Our customers' staff lose hours carrying parcels and documents along corridors and between floors.
We make electric motors and light machinery, and want to offer them an indoor delivery robot.

1. Volume is 100 a year. Works cost should stay below €12,000 each. No single tool may cost more than €6,000, and two fitters with hand tools build each robot.
2. It carries 20 kg: two parcels kept apart, each up to 300 mm wide, 330 deep and 250 high. Either one may weigh the full 20 kg.
3. It is at most 550 mm wide, 600 deep and 1,400 high, and weighs at most 70 kg empty.
4. It travels at 1.2 m/s and works 8 hours between charges. It recharges overnight, within 9 hours, by driving itself onto our docks. Their two contacts stand 64 and 86 mm above the floor and give 29.2 V at 3 A.
5. Floors are hard and dry. Loaded, it takes 1:12 ramps and 10 mm door sills, forwards and backwards.
6. From 0.8 m/s it stops within 0.4 m, loaded, on the level and on ramps. It holds on a ramp when power fails.
7. It notices people, feet, glass doors and stairs going down. If its front still touches something at creeping speed, it stops before its rigid body arrives.
8. Empty, it must not fall over when someone pushes it forwards or backwards with 40 N, 1.2 m up.
9. Cargo stays locked until the recipient is there, and the door stays where it is left. With a dead battery, one person can still open it and push the robot aside.
10. It carries our standard 10.1 inch touch display (glass 254 × 162 mm, 75 × 75 mm mounting), readable by someone standing close with eyes 1.6 m up. It calls lifts by radio.

**Design reasoning**

**What a tall, narrow robot has to survive**

I set 55 kg as the nominal mass. A running sum of the pieces comes nearer 61 kg, so I work the loads with 61 kg empty and 81 kg loaded until a robot is weighed. The centre of mass is estimated at 330 mm up.

A 1:12 ramp asks for 81 × 9.81 × 0.083 = 66 N of pull. Sills ask for wheel travel, and pushes at the head ask for a wide, firm stance. For the tyres I assume a grip of 0.8, still to be measured.

**Driving between four castors**

Two drive wheels in the middle let the robot turn on the spot in a lift. Four castors on the frame, 324 mm apart across and 320 mm along, carry the body. Rigid drive wheels would be simpler, but at the foot of a 1:12 ramp they would hang 135/12 × 185/320 = 6.5 mm in the air. Each wheel therefore trails on a sprung rocker, 75 mm behind its pivot, and can fall 9.9 mm or rise 10.3 mm.

One spring behind each pivot could give the same wheel load and rate, but would go slack after about 6.3 mm. I use two opposed springs of 5.06 N/mm, 105 mm behind the pivot and 39 mm ahead of it. Together they press the wheels down with 2 × 80.9 × (105 − 39)/75 = 142 N. The rockers' own weight, estimated at 97 N, makes that 239 N. The rate at the wheels is 22.6 N/mm, stiff enough to bring a tilted body back.

The carrier is milled 6061, because it needs a bore for the pivot bushes and an accurate saddle for the axle. The spring arm on it is flat 8 mm steel, laser cut; turned over, it serves the other side.

**Motors inside the wheels**

A geared motor beside each wheel would need the 108 mm between tyre and battery guard, where rocker and brake must go. A direct-drive hub motor frees that room, and motors are our trade. Each wheel needs 66 × 0.0825/2 = 2.7 N m on the ramp and has 5 N m rated, 12 N m peak. At 139 rpm a 165 mm tyre runs at 1.2 m/s.

Two 6203 bearings carry each wheel. The hollow C45 axle is clamped 48 mm from the wheel's middle. With 240 N on a sill its flats see 240 × 48/332 = 35 MPa, low for this steel. Drum, cover and stator hub are turned from 6061; the drum's bearing and rotor seats are cut in one chucking.

**Stopping, and being pushed when dead**

Spring-applied brakes of 6 N m close when power fails. The pair gives 2 × 6/0.0825 = 145 N. Grip sets the limit first, since forward braking unloads the trailing wheels: F = 0.8 × (239 − 0.87F), so F = 113 N. Two knobs at the rear pull the brakes' levers by cable and lock with a quarter turn, so a dead robot can be rolled away.

**Seeing feet, glass and stairs**

A lidar on top of the head would miss whatever stands lower than 1.2 m. I leave a 66 mm slot between base and cabinet instead, where a lidar sees about 240 degrees. The cabinet stands on four steel risers behind it. A floor camera looks down for feet and stair edges, two ultrasonic rangers find glass, and two more sensors watch the rear.

Two range sensors in the rear shell look straight down behind the rear castors, as one in the middle would miss an edge met askew. They see an edge 63 mm before the castor reaches it, or about 40 mm if it is met at 45 degrees. Backing down a ramp at 0.15 m/s, the robot runs 8 mm during a reading and 7 mm until the brakes bite. In those last 0.04 s the slope speeds it up by 66 × 0.04/81 = 0.03 m/s, so it runs 1.35 J/(145 − 66 N) = 17 mm more, 32 mm in all. It never reverses faster than that.

The bumper is the last resort, at 0.15 m/s. Its switches open after 1 mm of a 14 mm stroke. The robot then runs 0.04 s × 150 = 6 mm before the brakes bite, and 0.91 J/(113 + 44 N) = 6 mm more. Long acetal guides on 8 mm shoulder screws keep a high or low knock from jamming it.

**A metal skeleton with cheap skins**

A 5 mm steel bottom plate and a 6 mm aluminium deck, tied by posts, make the base. Above stand four slotted aluminium profiles, with a 1.5 mm aluminium liner as the cargo box. Laser cutting, bending and sawn profile need no dedicated tools.

Large injection moulds would break the €6,000 tool limit. Steel skins 1 mm thick would weigh 7.9 kg/m², against 3.2 for 3 mm ABS. The shaped covers are therefore vacuum formed in hollow tools and routed. That asks for draft, 1.5 degrees on most walls, and for fastenings that forgive stray: a skin may be 1.1 mm out on each side, so its lugs are screwed through slots. The 24 like lugs per robot justify one small injection mould. Low-volume shapes with pockets, such as the service panel, are sintered in PA12.

**Two parcels behind one locked door**

Two shelves must each carry 200 N. The rear opening is 336 mm wide, and each level has at least 280 mm of height and 370 mm of depth. The door's 3 mm pan and formed skin are tied by stringers into a box. It swings 110 degrees on gooseneck hinges, and a friction stay holds it. The seal loads the bolt with about 22 N; the bought lock pulls 40 N. A key lock draws the bolt by cable when power is gone.

**Screen, radio and wiring**

The glass centre is 1,124 mm up, leaning back 40 degrees. Eyes at 1.6 m look at it squarely from (1,600 − 1,124)/tan 40° = 567 mm. The computer sits in the ABS head, beside display, cameras and antennas. A trunk cable and the leads of lidar and floor camera climb through grommets and behind the liner.

Motor leads leave through the axles' 9 mm bores, with slack for the rockers. A recessed stop button breaks both drive relays. We buy motor parts, brakes, castors, sensors, lock, computer and battery.

A 25.6 V, 20 Ah pack holds 512 Wh. At 62 W that is 8.3 hours.

**Building and reaching things**

The fitters build the bottom plate, castors, rockers and wheels, then boards and bumper, and close the base with the deck. The cabinet is built aside and bolted down through plugged holes in the shelves. Door, head and side panels follow, then battery and service panel. Four screws open the way to battery and fuses. A wheel drops out from below after four cap screws, once its leads and release cable are freed.

**Check against the brief**

1. Cost: not costed. Formed skins, laser-cut sheet, stock profile and our own motor trade serve it. Quotes for robot and tools must show the €12,000 and the €6,000 before release. Building by two fitters with hand tools is to be tried, pressed-on bearings and clinch nuts included.
2. Payload and parcels: the parcels fit, with 300 × 330 × 250 mm in 336 × 370 × 280 mm; 20 kg on either shelf is to be load tested.
3. Size: met, at 492 × 528 × 1,228 mm of 550 × 600 × 1,400. Mass: 55 kg nominal, about 61 kg by estimate, to be weighed.
4. Speed: met, as the motors' 150 W at 5 N m means 30 rad/s, or 2.5 m/s against 1.2. Running time: not shown, since the 8.3 hours rest on an assumed 62 W and leave 3% for the pack's ageing; the power must be measured over a working day and the pack sized by it. Charging: 20 Ah/3 A = 6.7 hours with the robot asleep; the 9 hours leave only about 0.8 A for what stays on, so this is to be tested. The contacts match the dock's heights; docking is to be tested too.
5. Ramps forwards: the motors have 121 N rated against 66 N; grip is to be tested. Ramps backwards: missed, since at the foot the wheels keep only 239 − 22.6 × 6.5 = 92 N and grip for about 43 N, too little for a sure start. Sills forwards: a 10 mm step asks up to about 304 × tan 43° = 283 N of the motors' 291 N peak, so this is tight and to be tested. Sills backwards: missed, at about 2 mm, because reverse pull unloads the wheels. The robot must turn and take ramps and sills forwards. Pressing the wheels down harder would make it lean sooner in a push, so we ask the buyer whether turning is enough.
6. Stopping: 0.26 m on the level by calculation, to be tested. Down a 1:12 ramp: missed, at about 0.6 m; the computer therefore holds the speed there to 0.6 m/s. The slope makes that 0.63 m/s before the brakes bite, and the robot stops in 0.025 m + 16.2 J/(113 − 66 N) = 0.37 m; we ask the buyer whether that is enough. At the ramp's foot the wheels keep only 92 N and brake with about 43 N, so a stop there can take longer, and a lower speed must be worked out for it. Holding: the brakes suffice, with 145 N against 66, but parked facing downhill the tyres need a grip of 0.36, and more at the foot, which is to be calculated.
7. Sensing: to be tested forwards, and backwards at a stair; until then it may reverse only over floor it has just crossed. Bumper: on the level 12 mm used of the 13 left, a thin margin, to be tested. Down a 1:12 ramp, which adds 0.03 m/s before the brakes bite, the same speed would take 7 mm + 1.35 J/(113 − 66 + 44 N) = 22 mm, so the computer, which feels the slope, holds the creep there to 0.09 m/s: 4 mm + 0.61 J/91 N = 11 mm, to be tested too. At the ramp's foot the weaker braking would use up the stroke, so the creep must be slower still there. It feels only what stands 71 to 179 mm above the floor; higher and lower edges are left to the sensors. These include a shoe's toe and a table's edge, so the band must cover the base's whole front, down to its rubber skirt, and soft switching strips the front above. Their give, the taller band's guides, the shell that would now cut its stroke short and the floor camera's view over it are to be worked out.
8. Pushing: to be tested. The weakest case is a backward push just after reversing: the front castors lift at about 33 N, and the robot tips at about 52 N. At 40 N it leans and comes back. That softness is the price of sprung wheels.
9. Locking and dead-battery access: provided by lock, key and release knobs; the force that key and knobs need through their cables is to be measured, and how the robot recognises the recipient is to be settled. The stay's friction is to be tested.
10. Display: met, with the 254 × 162 mm glass on its 75 × 75 mm mounting, seen squarely from 567 mm. Lift radio: provided, to be tested on site.

**What comes next**

The model that follows doesn't have the taller band and the strips yet; points 1 to 3, the quotes, the measured power and the buyer's answers hold up its release.

1. Draw and test the taller band and the strips.
2. Test the rear range sensors at a stair, square to it and askew.
3. Measure the tyres' grip and correct the downhill speeds by it, and by the lighter wheel load at a ramp's foot.
4. Put both questions to the buyer.

design.py (build123d, millimetres) builds the pieces and their assembly, and ends with product, the parts list, where each made piece names the folder of its shop programs. Its other words: bodies: what moves as one, the first standing still; joins: how the copies of a body hold; joints: a tree, each at 0 in the pose drawn; stops: copies that meet at the end of a range; loops: pins that close a linkage; couples: gears, screws, belts and cables; followers: pushed along until they touch; rolls: how it runs on the floor; springs: their two ends; cables: drawn only; order: each copy with the way it comes from, and how far; show: about six seconds of the product at work; along: threaded on before the wire is fixed; carries: the load of its use; yearly: how many are made in a year; spec: the ratings, loads, sizes and flows of such a product; drives: what moves each axis; tools: tool points with their payload. Part 1 of 5:

FILE: design.py
"""Indoor delivery robot: two braked hub wheels on sprung rockers, four castors, a locked cabinet and a head with a face screen."""

import functools
import math

from build123d import *


# Formed ABS skins
WALL, SEAM, RIM_GAP = 3, 2, 0.2
DRAFT = 1.5  # upright walls lean to leave their hollow tools
BASE_Z, BASE_TOP = 45, 218
BASE_PLAN = (238, 256, 760, 48)  # half width, half depth, radius of the bowed ends, corner radius
BASE_EDGE, BASE_RIM = 7, 24
BASE_RIM_GAP = 1.5  # over the bottom plate: shell, deck and posts together stray by 1.4 in height
BAND_Z, BAND_H, BAND_HW, BAND_FRONT, BAND_BACK = 125, 108, 228, 270, 201
BAND_CORNER, BAND_EDGE, BAND_LIP, BAND_END_LIP = 34, 6, 22, 14
SKIRT_PLAN = (246, 257, 760, 56)
CAB_HW, CAB_HD, CAB_BOW, CAB_CORNER = 215, 235, 740, 12
CAB_PLAN = (CAB_HW, CAB_HD, CAB_BOW, CAB_CORNER)
SILL_PLAN = (CAB_HW + 1, CAB_HD + 1, CAB_BOW, CAB_CORNER + 1)
SILL_Z, SILL_TOP, SILL_OPENING = 290, 344, (413, 386)
HEAD_Z, HEAD_CREASE, HEAD_TOP, TILT = 986, 1030, 1178, 40
SHOULDER_R, CREASE_R, HEAD_EDGE = 34, 20, 14
PANEL_Z, PANEL_HH = (HEAD_Z + SILL_TOP) / 2, (HEAD_Z - SILL_TOP) / 2 - SEAM
PANEL_EDGE, PANEL_RIM, SIDE_DEEP = 4.5, 192, 9
NECK_FRONT, NECK_BACK, NECK_INSET, NECK_CORNER, NECK_H = -20, 222, 7, 22, 65
PULL_X, PULL_Z, PULL_SLOT, PULL_HOOK, PULL_PITCH = 160, 820, (110, 24), 20, 124  # finger pull in the door

# Screen hood: u across, v up the slope and w out of it, from the middle of the glass
GLASS_Y, GLASS_Z, GLASS, GLASS_T = -173, 1124, (254, 162), 2
DISPLAY, DISPLAY_DEEP, VESA, FRAME, FRAME_T = (232, 150), 12, 75, (272, 172), 2
HOOD_TOP, HOOD_HW, HOOD_RAMP_Y, HOOD_RAMP, HOOD_WALL, HOOD_DRAFT = 1200, 167, 60, 35, 2.7, 1
CHIN_HW, CHIN_V, CHIN_LOW, CHIN_R = 146, -88, -110, 16
LIGHT_W, LIGHT_FACE, LIGHT_TOP, LIGHT_FOOT = 15, -19, 68, 122
LED_BOARD, LED_V, LED_W, LED_PITCH, LIGHT_SLOT = (12, 126), -8, -37, 104, 10
DISPLAY_BOSSES = [(u, v) for u in (-128, 128) for v in (-45, 45)]
HOOD_BOSSES = [(x, y) for x in (-140, 140) for y in (-60, 30)]
HEAD_OPENING, HEAD_OPENING_Y = (240, 130), -151
DOME_Y, DOME_D, DOME_H, DOME_WALL, COLLAR_D, COLLAR_H, COLLAR_SEAT = -10, 90, 24, 1.7, 96, 5, 1
COLLAR_PCD, EYE_PITCH, PLUG_HOLE = 64, 32, 20  # the hole passes a USB-A plug
WINDOW_Z, WINDOW, WINDOW_T, RIM, RIM_FRONT = 1014, (122, 22), 1.5, (129, 28), -237.5

# Chassis
PLATE_T, DECK_T = 5, 6
EDGE_BREAK = 0.3  # the rims of bottom plate, skirt strips and cabinet floor are broken on both faces
PLATE_Z, DECK_TOP = BASE_Z - PLATE_T, BASE_TOP - WALL
DECK_Z, DECK_INSET = DECK_TOP - DECK_T, 12
SKIRT_T, SKIRT_IN, STRIP_T, SKIRT_SCREW_IN, SKIRT_HOLE, SKIRT_SPACER = 15, 14, 2, 7, 6.8, (4.3, 7, 13)
CASTOR_X, CASTOR_Y, CASTOR_H, CASTOR_D, CASTOR_TRAIL, WELL_R = 162, 160, 100, 75, 25, 68
CASTOR_PLATE, CASTOR_T, CASTOR_HOLES = (77, 67), 2.5, (61.5, 51.5)
BRIDGE_T, BRIDGE_X, BRIDGE_HW, LEG_W, FOOT_HW = 4, (60, 220), 38, 40, 70
BRIDGE_TOP, LEG_Y = CASTOR_H + BRIDGE_T, BRIDGE_HW + 2 * BRIDGE_T
FOOT_HOLES = [(x, y) for x in (70, 90) for y in (-61, 61)]
BRIDGE_HOLES = [(x, y) for x in (72, 98) for y in (-22, 22)]  # for the tray, whichever way round the bridge stands
STAND_HW, STAND_Y, STAND_LEG_W, STAND_FOOT, STAND_LIP, STAND_WING_X = 23, -172, 160, 54, (400, 24), 120
STAND_HOLES = [(x, y) for x in (-65, 65) for y in (-46, 46)]
POST_X, POST_D, DECK_PILLAR_AT = 210, 16, (125, 64)
RISERS, RISER_D, RISER_PILOT = [(x, y) for x in (-155, 155) for y in (15, 150)], 25, 12
HEAVY_WASHER = (8.4, 21, 4)  # DIN 7349
TRUNK, HEAD_TRUNK, GROMMET_D = (60, 65), (192, 30), 25
COVER_SCREWS = [(x, y) for x in (-110, 110) for y in (10, 180)]
FIELD_W, FIELD_FRONT, FIELD_BACK, FIELD_BOW = 140, -189, -28, 280
PANE, PANES = (36, 90), [(-170, -135), (170, -135)]
LIDAR_Y, LIDAR_D, LIDAR_H, LIDAR_HOLES = -132, 70, 52, 44
FIELD_SCREWS = [(x, y) for x in (-58, 58) for y in (-168, -44)]
LUG_REACH, LUG_W, LUG_H, LUG_WALL = 16, 22, 22, 2.4
LUG_SIDE_Y, LUG_END_X, SILL_LUG_X, HEAD_LUG_Y = 97, 116, (80, 158), (-115, -65, 65, 115)
# A formed skin strays by 1.1 mm a side, and its rim may be 2 mm thicker than its mean wall: each lug finds its place in a slot.
LUG_PLAY = (1.5, 3.5)  # outward, inward
# The floor camera looks over the base's edge, and sees feet and stair edges from 0.15 m ahead of the bumper.
FLOOR_EYE, FLOOR_EYE_AT, FLOOR_EYE_TILT, FLOOR_EYE_PITCH = (60, 14, 14), (0, -208, 272), 30, 44
HOLDER, HOLDER_T, HOLDER_Y, HOLDER_PITCH, FLOOR_EYE_LEAD = (86, 14), 4, -213, 74, (0, -188)
# Two ultrasonic rangers look ahead from under the cabinet, for the glass doors that lidar and cameras look through.
RANGER, RANGER_X, RANGER_Y, RANGER_PITCH, RANGER_HOLE = (40, 16, 10), 122, -184, 30, 14
TRANSDUCER_D, TRANSDUCER_OUT, TRANSDUCER_PITCH, TRANSDUCER_DROP = 11, 8, 26, 6.5

# Hub wheels, with z outward along the axle
WHEEL_X, TYRE_D, TYRE_W, DRUM_D, FLANGE_D, FLANGE_T = 190, 165, 46, 138, 146, 3
AXLE_Z, DRUM_END = TYRE_D / 2, TYRE_W / 2 - FLANGE_T
ROTOR_D, STATOR_D, STATOR_BORE, STACK, AIR_GAP = 120, 106, 70, 22, 0.5
BEARING, BEARING_Z, WAVE_H, BOSS_D = (17, 40, 12), 17, 1.9, 50  # 6203
SEAL, COVER_END, DRUM_CAP, DRUM_PCD = (17, 30, 7), -43, 33, 129
JOURNAL_D, BEARING_SEAT, HUB_SEAT = 17.01, 40.04, 19.95  # k5 in the inner rings; the other two leave room for retaining compound
AXLE_END, AXLE_SHOULDER, AXLE_D, AXLE_FLATS, AXLE_BORE, AXLE_COLLAR = -83, -44, 16, 14, 9, 24
HUB_BORE, HUB_WEB, HUB_RIM_END, HUB_HOLLOW = 20, 15, -9, 62
KEY_W, KEY_L, KEY_DEEP, KEY_Z = 6, 14, 3.5, 8.5  # DIN 6885 A
LEAD_SLOT, LEAD_Z, PHASE_LEAD_Z, SENSOR_LEAD_Z, LEAD_PITCH = (13, 10), -9, -12.4, -7, 2.4
ENCODER_RING, READER_R, READER_PITCH = (44, 56, 2), 24, 12
# Springs close each brake with 6 N m. The pair holds the loaded robot on a 1:12 ramp.
BRAKE, BRAKE_PCD, BRAKE_PLATE_T = (54, 115, 19), 100, 4
DISC_D, DISC_T, DISC_Z, DISC_PLAY, BOSS_FLATS, BOSS_FLAT_L = 92, 2.5, -41, 0.2, 44, 7
# A knob at the rear draws each brake's lever by a sheathed cable and locks it there, so that a dead robot can be pushed away.
LEVER_R, LEVER_W, LEVER_T, LEVER_Z, LEVER_SEAT_Y, WIRE_HOLE = 95, 10, 3, -30, 36, 2.5
RELEASE_X, RELEASE_Z, RELEASE_TRAVEL, RELEASE_D, RELEASE_FLATS, RELEASE_NOSE = WHEEL_X + LEVER_Z, 188, 20, 12, 10.5, 36
KNOB_D, KNOB_SEAT, KNOB_STEM, KNOB_HOLE = 22, 30, 10, 26

# Suspension
# The frame stands on its four castors. Each drive wheel trails on a sprung rocker, which presses it onto the floor between them.
BOGIE_Y, BOGIE_Z, BUMP, DROOP = -75, 65, 8, 7.5
CARRIER_X, CARRIER_W, CARRIER_BACK, CARRIER_BOSS, CARRIER_FILLET = 125, 34, 25, 17, 8
CAP, CAP_T, CAP_GAP, CAP_HOLES = (34, 48), 10, 0.3, (18, 32)
CASTOR_ARM_T, CASTOR_ARM_WAIST, CASTOR_ARM_HOLES = 8, -104, [(x, y) for x in (-9, 9) for y in (-84, -30)]
BUSH, BUSH_FLANGE_T, BUSH_PLAY = (20, 23, 16.5, 30), 1.5, 0.4
BOGIE_POST, BOGIE_POST_PITCH, SPIGOT_D, SPIGOT_L, BOGIE_HEAD_T = (20, 40), 24, 16, 19, 3
ROD_D, ROD_L, DROOP_ROD_L, ROD_HEAD, ROD_HEAD_L, BUFFER_D, BUFFER_T = 12, 76, 85, 30, 8, 30, 10
# The spring behind the pivot presses the wheel down. The one ahead of it relieves the wheel as it falls, so that a body that is tipped comes back onto its castors.
SPRING_SEATS, SPRING_Z = [(121, 30), (68, -114)], CASTOR_H + CASTOR_ARM_T
# Each seat swings fore and aft with its rocker, so the springs are wound wide round their rods.
WHEEL_SPRING = {"wire": 3.4, "outer": 38, "active_coils": 6.5, "free_length": 117, "fitted_length": DECK_Z - SPRING_Z}
WHEEL_SLOT, BRAKE_SLOT, BRAKE_SLOT_X, AXLE_NOTCH, NOTCH_X = (58, 168), (40, 121), 160, (137, 54), 156.5

# Bumper
# It is the last resort: lidar, floor camera and rangers slow the robot to 0.15 m/s before anything is that near.
# From that speed the loaded robot runs 6 mm until the brakes bite and 6 mm more, within the 13 mm that are left when a switch has opened.
# Down a ramp it creeps at 0.09 m/s, to stay within them there too.
PIN_X, PIN_D, PIN_L, PIN_END, BUMPER_TRAVEL = 85, 8, 80, -239, 14  # ISO 7379 8 x 80
GUIDE_W, GUIDE_H, GUIDE_PITCH, SPRING_SEAT, GUIDE_SLOT = 36, 30, 25.4, 12, (10, 8.2)
GUIDE_BACK, GUIDE_RELIEF_W, GUIDE_RELIEF_L = 18, 15, 30
GUIDE_L = PIN_L - BUMPER_TRAVEL
GUIDE_Y = PIN_END + PIN_L - GUIDE_BACK
BUMPER_SPRING = {"wire": 1, "outer": 12, "active_coils": 7, "free_length": 36, "fitted_length": BUMPER_TRAVEL + SPRING_SEAT}
# A flag on the band holds each switch shut. The switch opens after 1 mm of the stroke, and also if the band is torn off.
SWITCH, FLAG_W, FLAG_T, FLAG_FOOT, FLAG_GAP = (49, 22, 17.5), 12, 2, 8, 2
PLUNGER_D, PLUNGER_TIP, PLUNGER_TRAVEL, PLUNGER_HELD = 8, 19.5, 5.9, 1.4

# Battery, boards and service panel
BATTERY, BATTERY_BACK, BATTERY_SOCKET, BATTERY_PLUG, HANDLE_AT = (112, 290, 84), 208, (40, 104), (22, 14, 30), (-15, 108)
PAD, PAD_SQUEEZED, GUARD_T, GUARD_Y, GUARD_FOOT, GUARD_LIP = (90, 40, 6), 4, 1.5, (-76, 76), 76, 50
BATTERY_FRONT, GUARD_H = BATTERY_BACK - BATTERY[1], BATTERY[2] + 0.5
GUARD_HOLES = [(x, y) for x in (-69, 69) for y in (-55, 55)]
TRAY, TRAY_T, TRAY_Z, TRAY_FLANGE = (370, 128), 2, BRIDGE_TOP + 30, 21
TRAY_GAP, TRAY_SILL, TRAY_TAB = 132, 8, (50, 68)  # the rear flange is low behind the sockets, and high for the release knobs
TRAY_Y = CASTOR_Y + LEG_Y - TRAY[1] / 2
BOARD_T, STANDOFF_H, BOARD_MARGIN = 1.6, 8, 5
POWER_BOARD, DRIVER_BOARD, HEAD_BOARD, DRIVER_X = (160, 116), (96, 86), (110, 76), 132
# What is plugged after the base is closed faces the service opening from the power board's edge; the four fuses stand next behind.
POWER_PLUGS = {"battery": (-56, -50), "right sonar": (-10, -49), "panel": (7, -50), "trunk": (37, -50), "left sonar": (58, -49),
               "right drive": (63, -16), "left drive": (63, -5), "right bumper": (-72, 27), "left bumper": (-72, 19), "right can": (-71, 37), "left can": (69, 18),
               "right brake": (-58, 51), "left brake": (58, 51)}
SOCKET_SCREW_X, SOCKET_PEGS = 21, [("panel", 0), ("trunk", -5.4), ("trunk", 5.4)]  # Micro-Fit 3.0 sockets stand on 3 mm pegs
DRIVER_PLUGS = {"supply": (40, 10), "motor": (0, -36), "sensors": (-24, 38), "can": (28, 38)}
HEAD_PLUGS = {"trunk": (44, 0), "computer": (-46, 20), "audio": (-46, 6), "display": (-28, -31), "left light": (-12, -31), "right light": (2, -31),
              "latch": (20, -31), "stop": (-28, 31), "fan": (-12, 31), "speaker": (20, 31)}
LED_PLUG, LED_COUNT, LED_SPACING = (0, 40), 9, 11
SERVICE, SERVICE_Z, SERVICE_Y, SERVICE_WALL, SERVICE_RIM = (168, 154), 123, 244, 3, 12
PILLAR_X, PILLAR_Z, PILLAR_D, PILLAR_FLOOR, RIB_T = 75, (75, 147), 12, 6, 8
SERVICE_SCREWS = [(x, z) for z in PILLAR_Z for x in (-PILLAR_X, PILLAR_X)]
CONTACT, CONTACT_T, CONTACT_Z, CONTACT_PITCH, PLINTH, DOCK_LEADS = (84, 12), 3, (64, 86), 64, (100, 44, 11), (-22, 234)
ROCKER_X, SOCKET_X, SWITCH_ROW_Z, SONAR_X, SONAR_Z, SONAR_D = 50, -50, 182, 130, 160, 22
EDGE_Z, EDGE_HEAD, EDGE_LENS, EDGE_KEY = 120, (18, 15), 9, 3  # two range sensors look down behind the rear castors, for stairs

# Cabinet
FLOOR_T, FLOOR_HW, FLOOR_HD, FLOOR_LIP, TOP_T, TOP_INSET = 6, 206, 191, 166, 3, 6.5
FLOOR_Z, TOP_Z = SILL_Z - FLOOR_T, HEAD_Z + 1
PROFILE, PROFILE_LIP, POSTS_X, POSTS_Y = 20, 1.6, 195, (-180, 140)  # 20 series, 6 mm slots
POSTS = [(x, y) for x in (-POSTS_X, POSTS_X) for y in POSTS_Y]
NECK_SCREWS = [(x, y) for x in (-120, 120) for y in (40, 160)]
LINER_T, LINER_Z, LINER_TOP, LINER_SCREW_Z = 1.5, 325, 985, (385, 610, 940)
LINER_X = POSTS_X - PROFILE / 2 - 2 * LINER_T
LINER_Y, JAMB_Y, JAMB_HW, JAMB_Z, LINTEL_W = (-188, 182), 185.5, 168, (360, 968), 25
SHELF_T, SHELF_Z, SHELF_LIP, SHELF_SCREW_Y, SHELF_SCREW_DROP, ACCESS_D = 2, (JAMB_Z[0], 665), 22, (-130, 95), 14, 25
LATCH_BOSSES, BOSS_HOLE = [(168, z) for z in (625, 810)], 14  # they hold the side panel's edge down over the bolt
SIDE_BOSSES = [(y, z) for y in (-140, 80) for z in (420, 910)] + LATCH_BOSSES
STRINGER_X, STRINGER_W, STRINGER_L, STRINGER_PITCH = 112, 10, 600, 490
PAN_T, PAN_X, SEAL_W, SEAL_T = 3, (-196, CAB_HW - SIDE_DEEP - SEAM), 6, 5
PAN_Y = PANEL_RIM - PAN_T
PIVOT, HINGE_Z, DOOR_SWING, HINGE_PIN = (-206.5, 177), (400, 930), 110, 5
ARM_H, ARM_NECK, ARM_SPOKE, ARM_FOOT, KNUCKLE_R, ARM_SCREW_X = 20, (15.5, 20), -42, 6, 4.5, (-160, -146)
FORK_W, FORK_H, FORK_BASE, FORK_LUG, FORK_PITCH, THRUST_T = 24, 58, 7, 5, 46, 1
LATCH_Z, LATCH, BOLT, BOLT_Y, BOLT_STROKE, LATCH_PITCH = 700, (19, 26, 52), 10, 165, 8, 90
LATCH_Y, BOLT_GUIDE, SHEATH_AT = POSTS_Y[1] + PROFILE / 2, 24, (208, 168)
KEY_LOCK_Y, KEY_LOCK_Z, KEY_LOCK_D, KEY_LOCK_FLATS, KEY_LOCK_L, KEY_HOLE = 229, 312, 19, 16, 30, 25
LOCK_BRACKET_FOOT = [(x, 211) for x in (-14, 14)]
STRIKE_W, STRIKE_Z, STRIKE_HOLES, DOOR_ANGLE_T = 18, LATCH_Z - 6, [(0, -14), (0, -28)], 3
STAY_BRACKET_W, STAY_BRACKET_HOLES = 50, [(-16, -14), (16, -14)]
STAY_Z, STAY_T, STAY_W, STAY_EYE, STAY_POST, STAY_POST_D, STAY_SPRING_T = 956, 2, 14, (-75, 172), (-30, 145), 25, 0.5
CLIP_Z, LEAD_CLIP_X = (480, 780), 89

# Inside the head
HEAD_FLOOR, ANGLE_T = TOP_Z + TOP_T, 2
COMPUTER, COMPUTER_AT, COMPUTER_HOLES = (110, 100, 42), (-75, 50), (124, 80)
PORT_PITCH, PORT_Z, HEAD_BOARD_AT, DISPLAY_WINDOW_U = 18, 14, (85, 45), 83
CAMERA, CAMERA_BACK, CAMERA_PITCH, LENSES, LENS_HOLE = (124, 26, 26), -199, 95, (-47, -18, 12, 47), 20
CAMERA_FOOT = [(x, -178) for x in (-40, 40)]
BAFFLE_Y, BAFFLE_HW, BAFFLE_H, VENT_Z, VENT_X, VENT_HOLE, VENT_PITCH = 205, 140, 92, 1044, 100, 7, 10.5
BAFFLE_FOOT = [(x, 194) for x in (-50, 50)]
FAN, FAN_T, FAN_PITCH, SPEAKER, SPEAKER_PITCH = 60, 15, 50, 52, 42
ANTENNAS, STOP_Z, STOP_HOLE = [(-140, 140), (140, 140)], 1125, 22.3
STOP_WELL_D, STOP_FLANGE_D, STOP_DEEP = 49.6, 60, 20

# Fastener heads by thread size: across, high
HEADS = {"ISO4762": {3: (5.5, 3), 4: (7, 4), 5: (8.5, 5), 6: (10, 6), 8: (13, 8)},
         "ISO7380": {3: (5.7, 1.65), 4: (7.6, 2.2), 5: (9.5, 2.75)},
         "TAPPING": {2.9: (5.5, 2.4)}, "ISO10642": {3: (6.72, 1.86), 4: (8.96, 2.48), 5: (11.2, 3.1), 6: (13.44, 3.72)}}
CLEAR = {3: 3.4, 4: 4.5, 5: 5.5, 6: 6.6, 8: 9}
CLINCH = {3: (4.2, 6.3, 1.5), 4: (5.4, 7.9, 2), 6: (8.7, 11, 4)}  # hole, across, high

ON_Z = (Align.CENTER, Align.CENTER, Align.MIN)
UNDER_Z = (Align.CENTER, Align.CENTER, Align.MAX)
UP, DOWN, FRONT, REAR, LEFT, RIGHT = (0, 0, 1), (0, 0, -1), (0, -1, 0), (0, 1, 0), (-1, 0, 0), (1, 0, 0)
SIDES = (-1, 1)


def sin(angle):
    return math.sin(math.radians(angle))


def cos(angle):
    return math.cos(math.radians(angle))


def tan(angle):
    return math.tan(math.radians(angle))


def sag(x, radius):
    """How far a bowed face falls back at x from its middle."""
    return radius - math.sqrt(radius**2 - x**2)


def grid(pitch_x, pitch_y, x=0, y=0):
    return [(x + i * pitch_x / 2, y + j * pitch_y / 2) for i in SIDES for j in SIDES]


def circle_of(count, diameter, start=0):
    return [(diameter / 2 * cos(start + 360 * k / count), diameter / 2 * sin(start + 360 * k / count)) for k in range(count)]


def board_holes(size, x=0, y=0):
    return grid(size[0] - 2 * BOARD_MARGIN, size[1] - 2 * BOARD_MARGIN, x, y)


def at(x, y, z, way=UP):
    """A place whose z points the given way; its x stays level."""
    return Plane((x, y, z), RIGHT if way in (UP, DOWN) else Vector(UP).cross(Vector(way)), way).location


def on(points, z, way=UP, place=Pos()):
    """Places at one height."""
    return [place * at(x, y, z, way) for x, y in points]


def on_bow(plan, x, inset):
    """The place on the front bow of a plan, that far inside it; its x points inward."""
    _, half_depth, bow, _ = plan
    turn = math.degrees(math.asin(x / (bow - inset)))
    return Location((x, inset - half_depth + sag(x, bow - inset), 0), (0, 0, 90 + turn))


def on_rear(plan, x, z, rise):
    """The place on a drafted rear wall, that far above its rim; its z points out of the wall."""
    spot = Rot(0, 0, 180) * on_bow(plan, -x, rise * tan(DRAFT))
    return Pos(0, 0, z) * spot * Rot(0, DRAFT - 90, 0)


def xy(place):
    return place.position.X, place.position.Y


# Places that several pieces share
HALVES = [Rot(0, 0, 0), Rot(0, 0, 180)]  # front and rear; right and left
SCREEN = Plane((0, GLASS_Y, GLASS_Z), RIGHT, (0, -cos(TILT), sin(TILT))).location
IN_SCREEN = SCREEN.inverse()
HOOD_V = (HOOD_TOP - GLASS_Z) / cos(TILT)
HOOD_LEAN = math.degrees(math.atan2(HOOD_HW - CHIN_HW, HOOD_V - CHIN_V))
LED_U = CHIN_HW + (LED_V - CHIN_V) * tan(HOOD_LEAN) + LIGHT_W / 2
LED_PLACES = [Location((s * LED_U, LED_V, LED_W), (0, 0, -s * HOOD_LEAN)) for s in SIDES]
GLUE = 0.1
BASE_LUGS = [half * p for half in HALVES for p in (
    Pos(WALL + GLUE - BASE_PLAN[0], -LUG_SIDE_Y), on_bow(BASE_PLAN, -LUG_END_X, WALL + 2 * GLUE),
    on_bow(BASE_PLAN, LUG_END_X, WALL + 2 * GLUE), Location((BASE_PLAN[0] - WALL - GLUE, -LUG_SIDE_Y, 0), (0, 0, 180)))]
SILL_LUGS = [half * on_bow(SILL_PLAN, s * x, WALL + 2 * GLUE) for half in HALVES for s in SIDES for x in SILL_LUG_X]
HEAD_LUGS = [half * Pos(WALL + GLUE + (HEAD_FLOOR - HEAD_Z) * tan(DRAFT) - CAB_HW, y) for half in HALVES for y in HEAD_LUG_Y]
BASE_LUG_SCREWS = [xy(p * Pos(LUG_REACH, 0)) for p in BASE_LUGS]
SILL_LUG_SCREWS = [xy(p * Pos(LUG_REACH, 0)) for p in SILL_LUGS]
HEAD_LUG_SCREWS = [xy(p * Pos(LUG_REACH, 0)) for p in HEAD_LUGS]
SKIRT_HOLES = [*[xy(on_bow(BASE_PLAN, x, SKIRT_SCREW_IN)) for x in (-135, 0, 135)],
               *[(s * (BASE_PLAN[0] - SKIRT_SCREW_IN), y) for s in SIDES for y in (-130, -25)]]
SKIRT_SCREWS = [xy(half * Pos(*p)) for half in HALVES for p in SKIRT_HOLES]
CASTORS = grid(2 * CASTOR_X, 2 * CASTOR_Y)
BRIDGES = [Pos(0, y, BASE_Z) * HALVES[x < 0] for x, y in CASTORS[1::2]]
BRIDGE_SCREWS = [xy(bridge * Pos(*p)) for bridge in BRIDGES for p in FOOT_HOLES]
STAND_SCREWS = [(x, STAND_Y + y) for x, y in STAND_HOLES]
STAND_NUTS = [p for x, y in CASTORS[::2] for p in grid(*CASTOR_HOLES, x, y - STAND_Y)]
DECK_POSTS = [(s * POST_X, y) for y in (CASTOR_Y, -CASTOR_Y) for s in SIDES]
DECK_PILLARS = [(s * DECK_PILLAR_AT[0], DECK_PILLAR_AT[1]) for s in SIDES]
RODS = [(-s * x, y) for s in SIDES for x, y in SPRING_SEATS]
JOURNAL_L = CARRIER_W + 2 * BUSH_FLANGE_T + BUSH_PLAY
BOGIE_POST_X = CARRIER_X - (JOURNAL_L + BOGIE_POST[0]) / 2
BOGIE_POST_SCREWS = [(-s * BOGIE_POST_X, BOGIE_Y + k * BOGIE_POST_PITCH / 2) for s in SIDES for k in SIDES]
DECK_SCREWS = DECK_POSTS + DECK_PILLARS + BOGIE_POST_SCREWS + RODS
GUIDE_SCREWS = [(s * PIN_X + k * GUIDE_PITCH / 2, GUIDE_Y) for s in SIDES for k in SIDES]
TRAY_SCREWS = [(s * x, CASTOR_Y + y) for s in SIDES for x, y in BRIDGE_HOLES[2:]]
RANGERS = [(s * RANGER_X, RANGER_Y) for s in SIDES]
RANGER_SCREWS = [(x + k * RANGER_PITCH / 2, y) for x, y in RANGERS for k in SIDES]
KEY_LOCK_PLACE, KEY_HOLE_PLACE = at(0, KEY_LOCK_Y, KEY_LOCK_Z, REAR), at(0, SILL_PLAN[1], KEY_LOCK_Z - SILL_Z, REAR)
HOLDER_SCREWS = [(s * HOLDER_PITCH / 2, HOLDER_Y) for s in SIDES]
FLOOR_EYE_PLACE = at(*FLOOR_EYE_AT, FRONT) * Rot(FLOOR_EYE_TILT, 0, 0)
SERVICE_PLACE = at(0, SERVICE_Y, SERVICE_Z, REAR)
POWER_SCREWS = [*board_holes(POWER_BOARD), *[(s * SOCKET_SCREW_X, BOARD_MARGIN - POWER_BOARD[1] / 2) for s in SIDES]]
TRAY_STANDOFFS = [*[(-x, -y) for x, y in POWER_SCREWS], *[p for s in SIDES for p in board_holes(DRIVER_BOARD, s * DRIVER_X)]]
STAY_OPEN = Pos(*PIVOT) * Rot(0, 0, DOOR_SWING) * Pos(STAY_EYE[0] - PIVOT[0], STAY_EYE[1] - PIVOT[1])
STAY_NEAR, STAY_FAR = math.dist(STAY_EYE, STAY_POST), math.dist(xy(STAY_OPEN), STAY_POST)
STAY_TURN = math.degrees(math.atan2(STAY_POST[1] - STAY_EYE[1], STAY_POST[0] - STAY_EYE[0]))


# Outlines and bodies that pieces are cut from


def bowed(plan, inset=0):
    """A plan with straight sides, bowed ends and round corners."""
    half_width, half_depth, bow, corner = (size - inset for size in plan)
    end = half_depth - sag(half_width, bow)
    with BuildSketch() as outline:
        with BuildLine():
            for s in SIDES:
                ThreePointArc((-half_width, s * end), (0, s * half_depth), (half_width, s * end))
                Line((s * half_width, -end), (s * half_width, end))
        make_face()
        fillet(outline.vertices(), max(corner, 3))
    return outline.sketch


def bent(points, thickness, radius):
    """The section of bent sheet about a centre line."""
    with BuildSketch() as section:
        with BuildLine():
            FilletPolyline(*points, radius=radius + thickness / 2)
        trace(line_width=thickness)
    return section.sketch


def turned(points):
    """The body of an outline of (diameter, z) points, turned about z."""
    with BuildPart() as body:
        with BuildSketch(Plane.XZ):
            with BuildLine():
                Polyline(*[(d / 2, z) for d, z in points], close=True)
            make_face()
        revolve(axis=Axis.Z)
    return body.part


def ring(bore, outside, low, high):
    return turned([(bore, low), (outside, low), (outside, high), (bore, high)])


def holes(diameter, points):
    """A sketch of round holes."""
    with BuildSketch() as sketch:
        with Locations(*points):
            Circle(diameter / 2)
    return sketch.sketch


def lug_slots(lugs):
    """A sketch of the slots for the lugs' screws, each square to its wall."""
    outward, inward = LUG_PLAY
    with BuildSketch() as sketch:
        with Locations(*[lug * Pos(LUG_REACH + (inward - outward) / 2, 0) for lug in lugs]):
            SlotCenterToCenter(outward + inward, CLEAR[4])
    return sketch.sketch


def double_flat(diameter, flats):
    with BuildSketch() as section:
        Circle(diameter / 2)
        Rectangle(flats, diameter + 2, mode=Mode.INTERSECT)
    return section.sketch


def countersunk(size, deep):
    """The room of a countersunk screw, below z = 0."""
    head = HEADS["ISO10642"][size][0]
    return turned([(0, 0), (head, 0), (CLEAR[size], (CLEAR[size] - head) / 2), (CLEAR[size], -deep), (0, -deep)])


def blind(size, deep):
    """The room of a blind tapped hole, below z = 0."""
    return turned([(0, 0), (size, 0), (size, -deep), (0, -deep)])


def lid(outline, high, edge, inset, below):
    """A drafted lid. With an inset it is the room inside, which runs on below the rim."""
    with BuildPart() as body:
        with BuildSketch(Plane.XY.offset(-below)):
            add(outline(inset - below * tan(DRAFT)))
        extrude(amount=below + high - inset, taper=DRAFT)
        fillet(body.edges().group_by(Axis.Z)[-1], edge - inset)
    return body.part


def bowed_tray(half_width, half_height, deep, bow, corner, edge, inset, below):
    """A drafted tray with a bowed face, on its rim."""
    grow = below * tan(DRAFT) - inset
    with BuildPart() as body:
        with BuildSketch(Plane.XY.offset(-below)):
            Rectangle(2 * (half_width + grow), 2 * (half_height + grow))
        extrude(amount=below + deep + 1, taper=DRAFT)
        with Locations((0, 0, deep - bow)):
            Cylinder(bow - inset, 3 * half_height, rotation=(90, 0, 0), mode=Mode.INTERSECT)
        fillet(body.edges().filter_by(Axis.Y).filter_by_position(Axis.Z, 1, deep), corner - inset)
        ends = body.faces().sort_by(Axis.Y)
        fillet([e for face in (ends[0], ends[-1]) for e in face.edges() if e.center().Z > 0.01 - below], edge - inset)
    return body.part


def formed(body, wall=WALL, rim_gap=RIM_GAP):
    """The skin of one of the bodies below; its rim is trimmed a little short, so that the lugs and bosses carry it."""
    with BuildPart() as skin:
        add(body())
        add(body(wall, 5), mode=Mode.SUBTRACT)
        split(bisect_by=Plane.XY.offset(rim_gap))
    return skin.part


def base_body(inset=0, below=0):
    return lid(functools.partial(bowed, BASE_PLAN), BASE_TOP - BASE_Z, BASE_EDGE, inset, below)


def band_body(inset=0, below=0):
    return bowed_tray(BAND_HW, BAND_H / 2, BAND_FRONT - BAND_BACK, BASE_PLAN[2], BAND_CORNER, BAND_EDGE, inset, below)


def neck_outline(inset):
    with BuildSketch() as outline:
        add(bowed((CAB_HW, NECK_BACK, CAB_BOW, NECK_CORNER + NECK_INSET), NECK_INSET + inset))
        with Locations((0, NECK_FRONT + inset)):
            Rectangle(3 * CAB_HW, 2 * CAB_HD, align=(Align.CENTER, Align.MIN), mode=Mode.INTERSECT)
        fillet(outline.vertices().group_by(Axis.Y)[0], NECK_CORNER - inset)
    return outline.sketch


def neck_body(inset=0, below=0):
    return lid(neck_outline, NECK_H, BASE_EDGE, inset, below)


def sill_body(inset=0, below=0):
    return lid(functools.partial(bowed, SILL_PLAN), SILL_TOP - SILL_Z, PANEL_EDGE, inset, below)


def panel_body(inset=0, below=0):
    return bowed_tray(CAB_HW, PANEL_HH, CAB_HD - PANEL_RIM, CAB_BOW, CAB_CORNER, PANEL_EDGE, inset, below)


def side_outline(inset):
    with BuildSketch() as outline:
        RectangleRounded(2 * (PANEL_RIM - SEAM - inset), 2 * (PANEL_HH - inset), PANEL_EDGE + 2 - inset)
    return outline.sketch


def side_body(inset=0, below=0):
    return lid(side_outline, SIDE_DEEP, PANEL_EDGE, inset, below)


@functools.cache
def head_body(inset=0, below=0):
    """Round shoulders between a bowed front, a bowed slope and a bowed back."""
    high, crease = HEAD_TOP - HEAD_Z - inset, HEAD_CREASE - HEAD_Z
    bows = ((-CAB_HD, 0, -DRAFT, CAB_BOW), (CAB_HD, 0, DRAFT, CAB_BOW), (crease * tan(DRAFT) - CAB_HD, crease, -TILT, CAB_BOW / cos(TILT)))
    with BuildPart() as body:
        with BuildSketch(Plane.XZ) as section:
            with Locations((0, -below)):
                Trapezoid(2 * (CAB_HW - inset + below * tan(DRAFT)), high + below, 90 - DRAFT, align=(Align.CENTER, Align.MIN))
            fillet(section.vertices().group_by(Axis.Y)[-1], SHOULDER_R - inset)
        extrude(amount=CAB_HD + 10, both=True)
        for y, z, lean, bow in bows:
            with Locations(Location((0, y, z), (lean, 0, 0)) * Pos(0, -math.copysign(bow, y), 0)):
                Cylinder(bow - inset, 8 * high, mode=Mode.INTERSECT)
        fillet([e for e in body.edges() if abs(e.center().X) < 1 and e.center().Y < 0 and abs(e.center().Z - crease) < 15], CREASE_R - inset)
        ends = [face for face in body.faces() if abs(face.normal_at().Y) > 0.5]
        around = [e for face in body.faces() if face not in ends and face.center().Z > 0 for e in face.edges()]
        fillet([e for face in ends for e in face.edges() if e in around], HEAD_EDGE - inset)
    return body.part


def head_in_screen():
    return IN_SCREEN * Pos(0, 0, HEAD_Z) * head_body()


def hood_outline(inset=0):
    """The screen hood seen square on: a curved chin and sides that open upward."""
    chin = (CHIN_HW**2 + (CHIN_V - CHIN_LOW) ** 2) / (2 * (CHIN_V - CHIN_LOW))
    low, top = 2 * CHIN_LOW, 3 * HOOD_V
    half = [(CHIN_HW + (v - CHIN_V) * tan(HOOD_LEAN) - inset / cos(HOOD_LEAN), v) for v in (low, top)]
    with BuildSketch() as outline:
        Polygon(*half, *[(-u, v) for u, v in half[::-1]], align=None)
        with Locations((0, CHIN_LOW + chin)):
            Circle(chin - inset, mode=Mode.INTERSECT)
        Rectangle(2 * (HOOD_HW + 2 - inset), 3 * top, mode=Mode.INTERSECT)
        corners = outline.vertices().group_by(Axis.Y)
        fillet(corners[1], 150 - inset)
        fillet(outline.vertices().group_by(Axis.Y)[0], CHIN_R - inset)
    return outline.sketch


@functools.cache
def hood_body(inset=0):
    with BuildPart() as body:
        with BuildSketch(Plane.XY.offset(-inset)):
            add(hood_outline(inset))
        extrude(amount=-220, taper=-HOOD_DRAFT)
        split(bisect_by=Plane(IN_SCREEN * Pos(0, 0, HOOD_TOP - inset)), keep=Keep.BOTTOM)
        split(bisect_by=Plane(IN_SCREEN * Location((0, HOOD_RAMP_Y, HOOD_TOP), (-HOOD_RAMP, 0, 0))).offset(-inset), keep=Keep.BOTTOM)
        fillet(body.edges().filter_by(Axis.X).sort_by(Axis.Z)[-2], 30 - inset)
        fillet(body.edges().filter_by(Axis.X).sort_by(Axis.Z)[-1], 7 - inset)
        walls = [face for face in body.faces() if abs(face.normal_at().Z) < 0.03]
        rim = [e for face in walls for e in face.edges()]
        crown = [face for face in body.faces() if face.normal_at().Z > 0.03]
        fillet([e for face in crown for e in face.edges() if e in rim], 3.5 - inset)
    return body.part


def dome_body(inset=0, below=0):
    radius = (DOME_D**2 / 4 + DOME_H**2) / (2 * DOME_H)
    with BuildPart() as body:
        with Locations((0, 0, DOME_H - radius)):
            Sphere(radius - inset)
        split(bisect_by=Plane.XY.offset(-below))
    return body.part


# Skins of the base


BAND_OPENING = (2 * BAND_HW + 2 * SEAM, BAND_H + 2 * SEAM)
SERVICE_OPENING, SERVICE_OPENING_Z = (SERVICE[0] + SEAM, SERVICE[1] + SEAM + 2 * BAND_EDGE), SERVICE_Z - BAND_EDGE  # open at the rim, for the battery


def end_opening(size, z):
    with BuildSketch() as opening:
        with Locations((0, z - BASE_Z)):
            RectangleRounded(*size, BAND_EDGE)
    return opening.sketch


def base_half(opening, z):
    """Half of the base's tub, open on top inside its rim, with an opening in its end."""
    with BuildPart() as half:
        add(formed(base_body, rim_gap=BASE_RIM_GAP))
        split(bisect_by=Plane.XZ.offset(SEAM / 4))
        with BuildSketch(Plane.XY.offset(DECK_Z - BASE_Z)):
            add(bowed(BASE_PLAN, BASE_RIM))
        extrude(amount=2 * DECK_T, mode=Mode.SUBTRACT)
        with BuildSketch(Plane.XZ.offset(CASTOR_Y)):
            add(end_opening(opening, z))
        extrude(amount=BASE_PLAN[1], mode=Mode.SUBTRACT)
    return half.part


def make_front_shell():
    return base_half(BAND_OPENING, BAND_Z)


def sonar_places():
    return [on_rear(BASE_PLAN, s * SONAR_X, SONAR_Z, SONAR_Z - BASE_Z) for s in SIDES]


def edge_places():
    return [on_rear(BASE_PLAN, s * CASTOR_X, EDGE_Z, EDGE_Z - BASE_Z) for s in SIDES]


def knob_holes():
    return holes(KNOB_HOLE, [(s * RELEASE_X, RELEASE_Z - BASE_Z) for s in SIDES])


def make_rear_shell():
    with BuildPart() as shell:
        add(base_half(SERVICE_OPENING, SERVICE_OPENING_Z))
        with BuildSketch(Plane.XZ.offset(CASTOR_Y)):
            add(knob_holes())
        extrude(amount=BASE_PLAN[1], mode=Mode.SUBTRACT)
        with Locations(*[Location((0, 0, -BASE_Z), (0, 0, 180)) * place for place in sonar_places() + edge_places()]):
            Cylinder(SONAR_D / 2, 4 * WALL, mode=Mode.SUBTRACT)
        with Locations(*[Location((0, 0, -BASE_Z), (0, 0, 180)) * place * Pos(SONAR_D / 2, 0) for place in edge_places()]):
            Box(EDGE_KEY + 0.4, EDGE_KEY + 0.4, 4 * WALL, mode=Mode.SUBTRACT)
    return shell.part


def band_hollow():
    """What is trimmed from the bumper band's top and bottom flanges."""
    deep, bow = BAND_FRONT - BAND_BACK, BASE_PLAN[2]
    with BuildSketch() as hollow:
        with Locations((0, deep - bow)):
            Circle(bow - BAND_LIP)
        with Locations((0, -20)):
            Rectangle(2 * (BAND_HW - BAND_END_LIP), 2 * deep, align=(Align.CENTER, Align.MIN), mode=Mode.INTERSECT)
        fillet(hollow.vertices().group_by(Axis.Y)[-1], BAND_CORNER - BAND_LIP)
    return hollow.sketch


def make_bumper_band():
    with BuildPart() as band:
        add(formed(band_body))
        with BuildSketch(Plane.XZ):
            add(band_hollow())
        extrude(amount=BAND_H, both=True, mode=Mode.SUBTRACT)
    return band.part


def field_outline(grow=0):
    with BuildSketch() as field:
        with Locations((0, FIELD_FRONT + FIELD_BOW)):
            Circle(FIELD_BOW + grow)
        with Locations((0, FIELD_BACK + grow)):
            Rectangle(FIELD_W + 2 * grow, FIELD_BOW, align=(Align.CENTER, Align.MAX), mode=Mode.INTERSECT)
        fillet(field.vertices(), 3 + grow)
    return field.sketch


def make_top_cover():
    with BuildPart() as cover:
        with BuildSketch():
            add(bowed(BASE_PLAN, BASE_RIM + 0.5))
            add(field_outline(0.3), mode=Mode.SUBTRACT)
            with Locations(*PANES):
                RectangleRounded(PANE[0] + 0.6, PANE[1] + 0.6, 2, mode=Mode.SUBTRACT)
            add(holes(RISER_D + 2, RISERS), mode=Mode.SUBTRACT)
            add(holes(GROMMET_D + 9, [TRUNK]), mode=Mode.SUBTRACT)
            add(holes(CLEAR[4], COVER_SCREWS), mode=Mode.SUBTRACT)
        extrude(amount=WALL)
    return cover.part


def make_dark_pane():
    with BuildPart() as pane:
        with BuildSketch():
            RectangleRounded(*PANE, 2)
        extrude(amount=WALL)
    return pane.part

def make_lidar_plate():
    with BuildPart() as plate:
        with BuildSketch():
            add(field_outline())
            add(holes(PLUG_HOLE, [(0, LIDAR_Y)]), mode=Mode.SUBTRACT)
        extrude(amount=WALL)
        with Locations(*[at(x, y, WALL) for x, y in FIELD_SCREWS], *[at(x, y, 0, DOWN) for x, y in grid(LIDAR_HOLES, LIDAR_HOLES, 0, LIDAR_Y)]):
            add(countersunk(3, WALL), mode=Mode.SUBTRACT)
    return plate.part


def skirt_band(plan, thickness, hole):
    with BuildPart() as band:
        with BuildSketch():
            add(bowed(plan))
            add(bowed(BASE_PLAN, SKIRT_IN), mode=Mode.SUBTRACT)
            add(holes(2 * WELL_R, CASTORS), mode=Mode.SUBTRACT)
            split(bisect_by=Plane.XZ.offset(SEAM / 4))
            add(holes(hole, SKIRT_HOLES), mode=Mode.SUBTRACT)
        extrude(amount=thickness)
    return band.part


def make_skirt():
    return skirt_band(SKIRT_PLAN, SKIRT_T, SKIRT_HOLE)


def make_skirt_strip():
    return skirt_band(BASE_PLAN, STRIP_T, CLEAR[4])


def make_shell_lug():
    """It is clamped and bonded to the skin's drafted wall at x = 0, on the bench; its screw then comes from below through a slot."""
    with BuildPart() as part:
        with BuildSketch():
            Rectangle(LUG_WALL + 0.8, LUG_W, align=(Align.MIN, Align.CENTER))
        extrude(amount=LUG_H, taper=DRAFT)
        with BuildSketch():
            with Locations((LUG_WALL / 2, 0)):
                Rectangle(LUG_REACH - LUG_WALL / 2, 13, align=(Align.MIN, Align.CENTER))
            with Locations((LUG_REACH, 0)):
                Circle(6.5)
        extrude(amount=LUG_WALL, taper=DRAFT)
        with BuildSketch():
            with Locations((LUG_WALL / 2, 0)):
                Rectangle(LUG_REACH - LUG_WALL / 2, LUG_WALL, align=(Align.MIN, Align.CENTER))
        extrude(amount=9, taper=DRAFT)
        with Locations((LUG_REACH, 0)):
            Cone(5, 4.7, 10, align=ON_Z)
            Cone(2.5, 2.4, 10, align=ON_Z, mode=Mode.SUBTRACT)
        floor = part.faces().filter_by(Plane.XY).group_by(Axis.Z)[1][0]
        above = [e for face in part.faces() if face.center().Z > LUG_WALL + 1 for e in face.edges()]
        rib_ends = [e for e in part.edges() if 1 < abs(e.center().Y) < LUG_WALL and abs(e.tangent_at().Z) > 0.9]
        fillet([e for e in floor.edges() if e in above] + rib_ends, 0.8)
    return part.part


# Skins of the cabinet


def neck_openings():
    with BuildSketch() as openings:
        add(holes(RISER_D + 3, RISERS))
        add(holes(GROMMET_D + 9, [TRUNK]))
    return openings.sketch


def make_neck_cover():
    with BuildPart() as neck:
        add(formed(neck_body))
        with BuildSketch():
            add(neck_openings())
            add(holes(CLEAR[4], NECK_SCREWS))
        extrude(amount=FLOOR_Z, mode=Mode.SUBTRACT)
    return neck.part


def sill_opening():
    with BuildSketch() as opening:
        RectangleRounded(*SILL_OPENING, 4)
    return opening.sketch


def make_sill():
    with BuildPart() as sill:
        add(formed(sill_body))
        extrude(sill_opening(), amount=SILL_TOP, mode=Mode.SUBTRACT)
        with Locations(KEY_HOLE_PLACE):
            Cylinder(KEY_HOLE / 2, 4 * WALL, mode=Mode.SUBTRACT)
    return sill.part


def make_front_panel():
    return formed(panel_body)


PULL_HOLES = grid(0, PULL_PITCH, PULL_HOOK / 2)[:2]


def finger_pull():
    with BuildSketch() as pull:
        with Locations((-PULL_X, PULL_Z - PANEL_Z)):
            SlotOverall(*PULL_SLOT, rotation=90)
    return pull.sketch


def make_door_skin():
    with BuildPart() as skin:
        add(formed(panel_body))
        extrude(finger_pull(), amount=CAB_HD, mode=Mode.SUBTRACT)
    return skin.part


def make_door_pull():
    """A cup behind the door's slot: the fingers hook under its lip and pull on the door pan, not on the skin."""
    (long, wide), deep = PULL_SLOT, CAB_HD - PANEL_RIM
    bow = Location((PULL_X, 0, deep - CAB_BOW), (90, 0, 0))
    with BuildPart() as pocket:
        with BuildSketch(Plane.XY.offset(WALL)):
            with Locations((PULL_HOOK / 2, 0)):
                RectangleRounded(wide + PULL_HOOK, long, 4)
        extrude(amount=deep)
        with Locations(bow):
            Cylinder(CAB_BOW - 2 * WALL - 0.6, 2 * long, mode=Mode.INTERSECT)
    with BuildPart() as pull:
        with BuildSketch():
            with Locations((PULL_HOOK / 2, 0)):
                RectangleRounded(wide + PULL_HOOK + 2 * WALL, long + 2 * WALL, 6)
                SlotCenterToCenter(PULL_PITCH, 12, rotation=90)
        extrude(amount=deep)
        with Locations(bow):
            Cylinder(CAB_BOW - WALL - 0.6, 2 * long, mode=Mode.INTERSECT)
        add(pocket.part, mode=Mode.SUBTRACT)
        with BuildSketch(Plane.XY.offset(WALL)):
            SlotOverall(long - 0.4, wide - 0.4, rotation=90)
        extrude(amount=deep, mode=Mode.SUBTRACT)
        extrude(holes(5, PULL_HOLES), amount=10, mode=Mode.SUBTRACT)
    return pull.part


def make_side_panel():
    return formed(side_body)


def boss_outline(high):
    """A stand-off that is bonded by its foot to a skin; its tip at z = 0 takes an insert."""
    return [(5, 0), (11, 0), (12, -0.5), (12, 6 - high), (18, 3 - high), (22, 3 - high), (22, -high), (0, -high), (0, -14), (5, -12.5)]


SIDE_BOSS_H = CAB_HW - WALL - GLUE - LINER_X - LINER_T
HOOD_BOSS_H = HOOD_TOP - HOOD_WALL - GLUE - HEAD_TOP
STRINGER_SECTION = [(-STRINGER_W / 2, 0), *[(x, PANEL_RIM + WALL + GLUE - CAB_HD + sag(STRINGER_X - x, CAB_BOW - WALL)) for x in (-STRINGER_W / 2, STRINGER_W / 2)], (STRINGER_W / 2, 0)]
STRINGER_HOLES = circle_of(2, STRINGER_PITCH, 90)


def make_side_boss():
    return turned(boss_outline(SIDE_BOSS_H))


def make_hood_boss():
    return turned(boss_outline(HOOD_BOSS_H))


def make_panel_stringer():
    """A strip whose bevel is bonded to the bowed skin. In the door, two of them close skin and pan to a box that doesn't twist."""
    with BuildPart() as stringer:
        with BuildSketch(Plane.XZ):
            Polygon(*STRINGER_SECTION, align=None)
        extrude(amount=STRINGER_L / 2, both=True)
        with Locations(*STRINGER_HOLES):
            add(turned([(0, 0), (5, 0), (5, -12.5), (0, -14)]), mode=Mode.SUBTRACT)
    return stringer.part


# Skins of the head


def light_slots():
    """Where the LED boards shine through the head's slope, seen from above."""
    with BuildSketch() as slots:
        for place in LED_PLACES:
            ends = [(SCREEN * place * Pos(0, s * (LED_PITCH / 2 + 7), 9 - s * 1.5)).position for s in SIDES]
            SlotCenterPoint(((ends[0].X + ends[1].X) / 2, (ends[0].Y + ends[1].Y) / 2), (ends[1].X, ends[1].Y), LIGHT_SLOT)
    return slots.sketch


def head_top_openings():
    with BuildSketch() as openings:
        with Locations((0, HEAD_OPENING_Y)):
            RectangleRounded(*HEAD_OPENING, 10)
        add(light_slots())
        add(holes(PLUG_HOLE, [(0, DOME_Y)]))
    return openings.sketch


LENS_HOLES = [(x, WINDOW_Z - HEAD_Z) for x in LENSES]
VENT_HOLES = [(s * VENT_X + i * VENT_PITCH, VENT_Z - HEAD_Z + j * VENT_PITCH) for s in SIDES for i in range(-2, 3) for j in range(-2, 3) if abs(i * j) < 4]


def stop_place():
    return on_rear(CAB_PLAN, 0, STOP_Z, STOP_Z - HEAD_Z)


def make_head_shell():
    with BuildPart() as shell:
        add(formed(head_body))
        with BuildSketch(Plane.XY.offset(HEAD_CREASE - HEAD_Z)):
            add(head_top_openings())
            add(holes(CLEAR[4], HOOD_BOSSES))
        extrude(amount=HEAD_TOP - HEAD_Z, mode=Mode.SUBTRACT)
        with BuildSketch(Plane.XZ.offset(CAB_HD - 20)):  # behind the camera window
            add(holes(LENS_HOLE, LENS_HOLES))
        extrude(amount=30, mode=Mode.SUBTRACT)
        with BuildSketch(Plane.XZ.offset(-BAFFLE_Y)):
            add(holes(VENT_HOLE, VENT_HOLES))
        extrude(amount=-40, mode=Mode.SUBTRACT)
        with Locations(Pos(0, 0, -HEAD_Z) * stop_place()):
            Cylinder((STOP_WELL_D + 0.4) / 2, 4 * WALL, mode=Mode.SUBTRACT)
    return shell.part


def make_stop_well():
    """Sinks the stop button inside the base's outline, so that no wall can press it. Its floor has the IEC 60947-5-1 hole."""
    bore = STOP_WELL_D - 2 * WALL
    with BuildPart() as well:
        add(turned([(bore, -2), (STOP_FLANGE_D, -2), (STOP_FLANGE_D, 1), (STOP_FLANGE_D - 3, 2.5), (bore, 2.5)]))
        add(stop_place().inverse() * Pos(0, GLUE, HEAD_Z) * head_body(), mode=Mode.SUBTRACT)
        add(turned([(bore, 1), (STOP_WELL_D, 1), (STOP_WELL_D, 1 - STOP_DEEP - WALL), (STOP_WELL_D - 2, -STOP_DEEP - WALL), (STOP_HOLE, -STOP_DEEP - WALL),
                    (STOP_HOLE, -STOP_DEEP), (bore, -STOP_DEEP)]))
    return well.part


HOOD_HOLES = [(PLUG_HOLE, [(0, 0)]), (6.5, circle_of(2, EYE_PITCH)), (CLEAR[3], circle_of(3, COLLAR_PCD, 90))]


def glass_opening(play=1):
    with BuildSketch() as opening:
        RectangleRounded(GLASS[0] + 2 * play, GLASS[1] + 2 * play, 2.5 + play)
    return opening.sketch


def make_screen_hood():
    with BuildPart() as hood:
        add(hood_body())
        add(hood_body(HOOD_WALL), mode=Mode.SUBTRACT)
        split(bisect_by=Plane(IN_SCREEN * Pos(0, 0, WINDOW_Z)))
        add(head_in_screen(), mode=Mode.SUBTRACT)
        extrude(glass_opening(), amount=-HOOD_WALL, mode=Mode.SUBTRACT)
        with BuildSketch(Plane(IN_SCREEN * Pos(0, DOME_Y, HOOD_TOP))):
            for diameter, points in HOOD_HOLES:
                add(holes(diameter, points))
        extrude(amount=-2 * HOOD_WALL, mode=Mode.SUBTRACT)
    return hood.part


def make_display_frame():
    """Bonded behind the hood's opening, in which its spigot locates it; the spigot is the ledge behind the glass."""
    with BuildPart() as frame:
        with BuildSketch(Plane.XY.offset(-HOOD_WALL - GLUE)):
            RectangleRounded(*FRAME, 8)
        extrude(amount=-FRAME_T)
        with BuildSketch(Plane.XY.offset(-GLASS_T)):
            add(glass_opening(0.7))
        extrude(amount=-FRAME_T)
        with BuildSketch(Plane.XY.offset(-GLASS_T)):  # a rib round the display keeps it flat
            RectangleRounded(DISPLAY[0] + 2 + 2 * FRAME_T, DISPLAY[1] + 2 + 2 * FRAME_T, 2 + FRAME_T)
        extrude(amount=GLASS_T + 1 - DISPLAY_DEEP)
        with Locations(*[(u, v, -DISPLAY_DEEP) for u, v in DISPLAY_BOSSES]):
            Cylinder(5, DISPLAY_DEEP - HOOD_WALL - FRAME_T, align=ON_Z)
            Cylinder(2.5, 8.2, align=ON_Z, mode=Mode.SUBTRACT)
        with BuildSketch():
            RectangleRounded(DISPLAY[0] + 2, DISPLAY[1] + 2, 2)
        extrude(amount=-DISPLAY_DEEP, mode=Mode.SUBTRACT)
    return frame.part


@functools.cache
def make_right_diffuser():
    """An opal strip that hugs the hood's side and hooks under its chin."""
    with BuildPart() as strip:
        with BuildSketch(Plane.XY.offset(LIGHT_FACE)) as outline:
            add(hood_outline(-LIGHT_W))
            add(hood_outline(-0.8), mode=Mode.SUBTRACT)
            with Locations((LIGHT_FOOT, LIGHT_TOP)):
                Rectangle(HOOD_HW, 2 * HOOD_V, align=(Align.MIN, Align.MAX), mode=Mode.INTERSECT)
            fillet(outline.vertices().group_by(Axis.Y)[-1].sort_by(Axis.X)[-1], LIGHT_W - 4)
            fillet(outline.vertices().sort_by(Axis.Y)[0], LIGHT_W / 2)
        extrude(amount=-LIGHT_W)
        fillet(strip.edges().group_by(Axis.Z)[-1], 1)
        add(Pos(0, 0, GLUE) * head_in_screen(), mode=Mode.SUBTRACT)
        with Locations(*[LED_PLACES[1] * Pos(0, s * LED_PITCH / 2) for s in SIDES]):
            Cylinder(3.75, LIGHT_FACE - LED_W - 2, align=ON_Z)
            Cylinder(1.2, 10, align=ON_Z, mode=Mode.SUBTRACT)
    return strip.part


def make_left_diffuser():
    with BuildPart() as strip:
        add(make_right_diffuser())
        mirror(about=Plane.YZ, mode=Mode.REPLACE)
    return strip.part


def make_camera_rim():
    with BuildPart() as rim:
        with BuildSketch():
            SlotOverall(*RIM)
        extrude(amount=-8)
        fillet(rim.edges().group_by(Axis.Z)[-1], 1)
        add(at(0, RIM_FRONT, WINDOW_Z, FRONT).inverse() * Pos(0, -GLUE, HEAD_Z) * head_body(), mode=Mode.SUBTRACT)
        with BuildSketch():
            SlotOverall(WINDOW[0] + 0.6, WINDOW[1] + 0.6)
        extrude(amount=-0.8, mode=Mode.SUBTRACT)
        with BuildSketch():
            SlotOverall(WINDOW[0] - 4, WINDOW[1] - 4)
        extrude(amount=-8, mode=Mode.SUBTRACT)
    return rim.part


def make_camera_window():
    with BuildPart() as window:
        with BuildSketch():
            SlotOverall(*WINDOW)
        extrude(amount=WINDOW_T)
    return window.part


def make_dome():
    return formed(dome_body, DOME_WALL)


COLLAR_OUTLINE = [(PLUG_HOLE, 0), (COLLAR_D, 0), (COLLAR_D, COLLAR_H - 1), (COLLAR_D - 2, COLLAR_H), (DOME_D + 0.6, COLLAR_H),
                  (DOME_D + 0.6, COLLAR_H - COLLAR_SEAT), (PLUG_HOLE, COLLAR_H - COLLAR_SEAT)]


def make_dome_collar():
    with BuildPart() as collar:
        add(turned(COLLAR_OUTLINE))
        with BuildSketch():
            add(holes(3, circle_of(3, COLLAR_PCD, 90)))
            add(holes(CLEAR[3], circle_of(2, EYE_PITCH)))
        extrude(amount=COLLAR_H, mode=Mode.SUBTRACT)
    return collar.part


# Chassis


def make_bottom_plate():
    """Wheels and castors come out through it; the notch leaves the wheel's leads room to turn."""
    with BuildPart() as plate:
        with BuildSketch():
            add(bowed(BASE_PLAN))
            add(holes(2 * WELL_R, CASTORS), mode=Mode.SUBTRACT)
            with Locations(*[(s * WHEEL_X, 0) for s in SIDES]):
                RectangleRounded(*WHEEL_SLOT, 6, mode=Mode.SUBTRACT)
            with GridLocations(2 * BRAKE_SLOT_X, 0, 2, 1):
                RectangleRounded(*BRAKE_SLOT, 2, mode=Mode.SUBTRACT)
            with GridLocations(2 * NOTCH_X, 0, 2, 1):
                RectangleRounded(*AXLE_NOTCH, 2, mode=Mode.SUBTRACT)
            add(holes(CLEAR[6], DECK_PILLARS + BOGIE_POST_SCREWS), mode=Mode.SUBTRACT)
            add(holes(5, BRIDGE_SCREWS + STAND_SCREWS), mode=Mode.SUBTRACT)
            add(holes(4, SKIRT_SCREWS + GUARD_HOLES), mode=Mode.SUBTRACT)
            add(lug_slots(BASE_LUGS), mode=Mode.SUBTRACT)
        extrude(amount=PLATE_T)
    return plate.part
